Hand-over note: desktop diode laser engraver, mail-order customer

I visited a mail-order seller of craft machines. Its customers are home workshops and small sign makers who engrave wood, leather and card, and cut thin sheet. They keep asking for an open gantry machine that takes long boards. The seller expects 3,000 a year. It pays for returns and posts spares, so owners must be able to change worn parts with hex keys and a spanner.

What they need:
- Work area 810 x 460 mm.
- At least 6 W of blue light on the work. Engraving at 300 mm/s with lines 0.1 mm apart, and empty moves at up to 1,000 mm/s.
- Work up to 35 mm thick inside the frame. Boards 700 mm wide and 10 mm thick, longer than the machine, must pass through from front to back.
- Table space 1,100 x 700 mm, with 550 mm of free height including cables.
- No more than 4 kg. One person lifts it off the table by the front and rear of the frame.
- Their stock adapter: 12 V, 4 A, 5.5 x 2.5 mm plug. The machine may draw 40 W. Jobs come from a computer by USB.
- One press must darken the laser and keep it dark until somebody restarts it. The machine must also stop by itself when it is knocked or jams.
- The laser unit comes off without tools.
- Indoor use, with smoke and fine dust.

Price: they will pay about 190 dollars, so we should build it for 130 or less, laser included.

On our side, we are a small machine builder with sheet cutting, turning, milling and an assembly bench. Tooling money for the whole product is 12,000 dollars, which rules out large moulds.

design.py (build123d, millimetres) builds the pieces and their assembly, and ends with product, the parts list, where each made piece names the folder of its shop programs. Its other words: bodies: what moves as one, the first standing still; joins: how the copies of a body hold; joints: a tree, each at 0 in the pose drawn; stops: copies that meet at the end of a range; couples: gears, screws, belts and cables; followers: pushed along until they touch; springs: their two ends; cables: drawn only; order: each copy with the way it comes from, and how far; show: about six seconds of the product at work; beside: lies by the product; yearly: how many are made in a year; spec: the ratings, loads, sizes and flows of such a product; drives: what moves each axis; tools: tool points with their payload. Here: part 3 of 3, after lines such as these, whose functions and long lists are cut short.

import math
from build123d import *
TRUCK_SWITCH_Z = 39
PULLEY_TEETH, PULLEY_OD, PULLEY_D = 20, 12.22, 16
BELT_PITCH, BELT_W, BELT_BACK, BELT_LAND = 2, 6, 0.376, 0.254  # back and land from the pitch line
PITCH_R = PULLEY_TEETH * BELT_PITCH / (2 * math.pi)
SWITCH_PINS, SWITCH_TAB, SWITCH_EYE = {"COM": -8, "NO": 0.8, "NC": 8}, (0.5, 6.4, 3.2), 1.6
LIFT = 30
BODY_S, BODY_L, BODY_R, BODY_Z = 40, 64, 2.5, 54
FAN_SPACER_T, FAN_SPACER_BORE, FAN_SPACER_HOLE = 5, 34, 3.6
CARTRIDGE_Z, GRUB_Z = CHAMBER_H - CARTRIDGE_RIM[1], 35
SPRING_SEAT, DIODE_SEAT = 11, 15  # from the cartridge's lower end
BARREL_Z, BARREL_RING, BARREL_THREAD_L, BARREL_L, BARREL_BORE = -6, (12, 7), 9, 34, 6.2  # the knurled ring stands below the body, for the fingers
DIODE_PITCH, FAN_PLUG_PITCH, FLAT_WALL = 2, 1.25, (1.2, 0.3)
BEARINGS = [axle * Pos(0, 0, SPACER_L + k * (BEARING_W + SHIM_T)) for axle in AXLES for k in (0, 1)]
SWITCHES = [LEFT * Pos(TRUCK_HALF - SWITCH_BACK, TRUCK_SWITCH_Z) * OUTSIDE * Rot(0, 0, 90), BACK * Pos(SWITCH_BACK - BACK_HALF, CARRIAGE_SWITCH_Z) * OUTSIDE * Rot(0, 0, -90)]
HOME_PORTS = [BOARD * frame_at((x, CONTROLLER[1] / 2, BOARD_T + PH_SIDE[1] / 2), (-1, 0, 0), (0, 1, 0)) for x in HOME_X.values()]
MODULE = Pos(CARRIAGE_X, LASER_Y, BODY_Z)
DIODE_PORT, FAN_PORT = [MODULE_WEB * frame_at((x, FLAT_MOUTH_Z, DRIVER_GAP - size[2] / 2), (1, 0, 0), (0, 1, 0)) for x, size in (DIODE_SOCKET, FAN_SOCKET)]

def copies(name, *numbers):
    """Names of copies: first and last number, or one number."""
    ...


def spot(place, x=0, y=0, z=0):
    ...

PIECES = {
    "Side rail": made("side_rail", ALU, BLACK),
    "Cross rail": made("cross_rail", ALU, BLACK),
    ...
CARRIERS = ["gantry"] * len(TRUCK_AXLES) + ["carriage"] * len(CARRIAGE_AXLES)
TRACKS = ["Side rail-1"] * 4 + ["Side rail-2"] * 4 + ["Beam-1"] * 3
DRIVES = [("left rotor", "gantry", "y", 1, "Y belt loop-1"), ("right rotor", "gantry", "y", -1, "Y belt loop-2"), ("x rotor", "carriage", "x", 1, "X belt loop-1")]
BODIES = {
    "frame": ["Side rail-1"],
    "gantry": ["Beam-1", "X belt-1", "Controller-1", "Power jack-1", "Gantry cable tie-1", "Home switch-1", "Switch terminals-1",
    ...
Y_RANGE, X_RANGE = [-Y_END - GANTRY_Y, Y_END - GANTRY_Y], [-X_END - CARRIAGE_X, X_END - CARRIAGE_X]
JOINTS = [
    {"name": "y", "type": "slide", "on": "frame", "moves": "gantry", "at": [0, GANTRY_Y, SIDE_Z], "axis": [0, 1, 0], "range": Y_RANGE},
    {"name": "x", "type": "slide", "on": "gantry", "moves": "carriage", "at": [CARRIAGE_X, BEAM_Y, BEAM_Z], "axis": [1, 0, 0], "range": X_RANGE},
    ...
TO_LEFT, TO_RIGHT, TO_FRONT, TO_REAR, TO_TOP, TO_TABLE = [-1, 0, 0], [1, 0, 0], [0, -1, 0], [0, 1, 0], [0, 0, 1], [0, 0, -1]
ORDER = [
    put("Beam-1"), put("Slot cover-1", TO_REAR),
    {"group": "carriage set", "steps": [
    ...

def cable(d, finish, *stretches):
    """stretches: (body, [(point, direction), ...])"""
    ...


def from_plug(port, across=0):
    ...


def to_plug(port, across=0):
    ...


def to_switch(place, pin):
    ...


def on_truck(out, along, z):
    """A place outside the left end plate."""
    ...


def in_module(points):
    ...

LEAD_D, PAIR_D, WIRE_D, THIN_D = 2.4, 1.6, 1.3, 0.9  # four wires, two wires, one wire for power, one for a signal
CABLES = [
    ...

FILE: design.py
    *[cable(THIN_D, "black plastic", ("gantry", [from_plug(HOME_PORTS[1], 2 * k - 1), (on_truck(6, 35 + k, 78 + k), (0.6, 0.8, 0)), (on_truck(3.2 - 1.2 * k, 37, 71), TO_TABLE),
                                                 (on_truck(3.2 - 1.2 * k, 35, TRUCK_SWITCH_Z + SWITCH_PINS[pin] + 3.5), TO_TABLE), to_switch(SWITCHES[0], pin)])) for k, pin in enumerate(("NC", "COM"))],
    *[cable(WIRE_D, colour, ("module", [*in_module([((k * 1.27, 0, CARTRIDGE_Z + DIODE_SEAT + 8), TO_TOP), ((k - 2, 0.5, BODY_L - 2), TO_TOP), ((k - 3.7, 6.3, BODY_L + 3.9), (-0.25, 1, 0))]),
                                        to_plug(DIODE_PORT, -k * DIODE_PITCH / 2)])) for k, colour in ((1, "red plastic"), (-1, "black plastic"))],
    # The fan's lead lies in a loop inside the spacer, so that the fan can be held clear of its plug.
    *[cable(THIN_D, colour, ("module", [*in_module([((-8 - k / 2, -6 - k / 2, BODY_L + FAN_SPACER_T), (0.5, -0.5, -0.7)), ((2, -10.5 - k / 2, BODY_L + 2.5), TO_RIGHT),
                                                    ((9 + k / 2, -2, BODY_L + 2.5), TO_REAR), ((5.8 + k / 2, 8, BODY_L + 3), (-0.2, 1, 0))]),
                                        to_plug(FAN_PORT, -k * FAN_PLUG_PITCH / 2)])) for k, colour in ((1, "red plastic"), (-1, "black plastic"))],
]
JOB_X, JOB_Y = (-185, 255), (-100, 200)
PATH = [(JOB_X[0], JOB_Y[0], 0.5), (JOB_X[1], JOB_Y[0], 0.8), (JOB_X[1], JOB_Y[1], 0.6), (JOB_X[0], JOB_Y[1], 0.8), (-50, 90, 0.4),
        *[(120 - 170 * (n % 2), 80 - 10 * n, 0.35) for n in range(5)]]
SHOW = [
    {"move": {"clamp": 180}, "seconds": 0.3}, {"move": {"height": -20}, "seconds": 0.4}, {"move": {"clamp": 0}, "seconds": 0.3}, {"light": True, "seconds": 0.2},
    *[{"move": {"x": x, "y": y, "fan": 1080 * n}, "seconds": seconds} for n, (x, y, seconds) in enumerate(PATH, 1)],
]
MOTOR_TORQUE, MOTOR_AMPS, DRIVER_AMPS = 0.26, 1.3, 0.9
PULL = MOTOR_TORQUE * DRIVER_AMPS / MOTOR_AMPS / (PITCH_R / 1000)  # of one motor at the belt, N; on 12 V, 0.7 of it is left at 300 mm/s and a quarter at the top speed
product = {
    "name": "Desktop diode laser engraver, 810 x 460",
    "yearly": 3000,
    "pieces": PIECES,
    "bodies": BODIES,
    "joins": [
        # The set screws, the diode ring and the nuts of switches and controller take thread locker, and the diode, its cartridge and the thermistor heat paste
        *[[f"Bearing outer ring-{k}", f"Wheel-{(k + 1) // 2}", "press"] for k in range(1, len(BEARINGS) + 1)],
        *[[part, "Controller-1", "solder"] for part in ("Power jack-1", *copies("Four-way socket", 1, 4), *copies("Two-way socket", 1, 2))],
        *[[part, "Laser driver-1", "solder"] for part in ("Laser socket-1", "Diode socket-1", "Fan socket-1", "Thermistor-1")],
        ["Four-way plug-5", "Laser socket-1", "press"], ["Diode plug-1", "Diode socket-1", "press"], ["Fan plug-1", "Fan socket-1", "press"],
        *[[f"Four-way plug-{n}", f"Four-way socket-{n}", "press"] for n in (1, 2, 3, 4)],
        *[[f"Two-way plug-{n}", f"Two-way socket-{n}", "press"] for n in (1, 2)],
        *[[f"Motor plug-{n}", f"Motor caps-{n}", "press"] for n in (1, 2, 3)],
        ["Lens-1", "Lens barrel-1", "glue"], ["Thermal pad-1", "Laser body-1", "glue"], ["Slot cover-1", "Beam-1", "snap"],
        ["Gantry cable tie-1", "End plate-1", "tie"], ["Carriage cable tie-1", "Back plate-1", "tie"],
    ],
    "joints": JOINTS,
    "stops": [
        {"joint": "y", "at": Y_RANGE[0], "between": ["End plate-1", "Foot-1"]}, {"joint": "y", "at": Y_RANGE[1], "between": ["End plate-1", "Foot-3"]},
        {"joint": "x", "at": X_RANGE[0], "between": ["Back plate-1", "End plate-1"]}, {"joint": "x", "at": X_RANGE[1], "between": ["Back plate-1", "End plate-2"]},
        *[{"joint": "height", "at": at, "between": ["Slide plate-1", "Thumb screw-1"]} for at in (-LIFT, 0)],
    ],
    "couples": [
        *[{"follows": rotor, "drive": axis, "ratio": sense * 360 / (PULLEY_TEETH * BELT_PITCH), "between": [f"Pulley-{n}", loop]} for n, (rotor, _, axis, sense, loop) in enumerate(DRIVES, 1)],
        *[{"follows": f"wheel {n}", "drive": "x" if on == "carriage" else "y", "between": [f"Wheel-{n}", track], "friction": True} for n, (on, track) in enumerate(zip(CARRIERS, TRACKS), 1)],
    ],
    "followers": [{"joint": "y home", "between": ["Switch plunger-1", "Foot-3"], "toward": -1}, {"joint": "x home", "between": ["Switch plunger-2", "End plate-1"], "toward": -1}],
    "springs": [{"copy": "Lens spring-1", "from": ["lens", spot(MODULE, z=BARREL_Z + BARREL_L)], "to": ["module", spot(MODULE, z=CARTRIDGE_Z + SPRING_SEAT)]}],
    "drives": [
        {"joint": "y", "by": ["Motor caps-1", "Motor shaft-1"], "rated": int(1.4 * PULL), "peak": int(2 * PULL), "speed": 1000},
        {"joint": "x", "by": ["Motor caps-3", "Motor shaft-3"], "rated": int(0.7 * PULL), "peak": int(PULL), "speed": 1000},
        {"joint": "fan", "by": ["Fan frame-1", "Fan rotor-1"], "rated": 0.0005, "peak": 0.001, "speed": 10600 * 6},
    ],
    "tools": [{"on": "Dovetail block-1", "at": spot(MODULE, z=BARREL_Z), "payload_kg": 0.21}],
    "cables": CABLES,
    "order": ORDER,
    "beside": ["Work sheet-1"],
    "show": SHOW,
    "spec": {"size": [980, 590, 160], "grams": 3500, "volts": 12, "watts": 40},
}
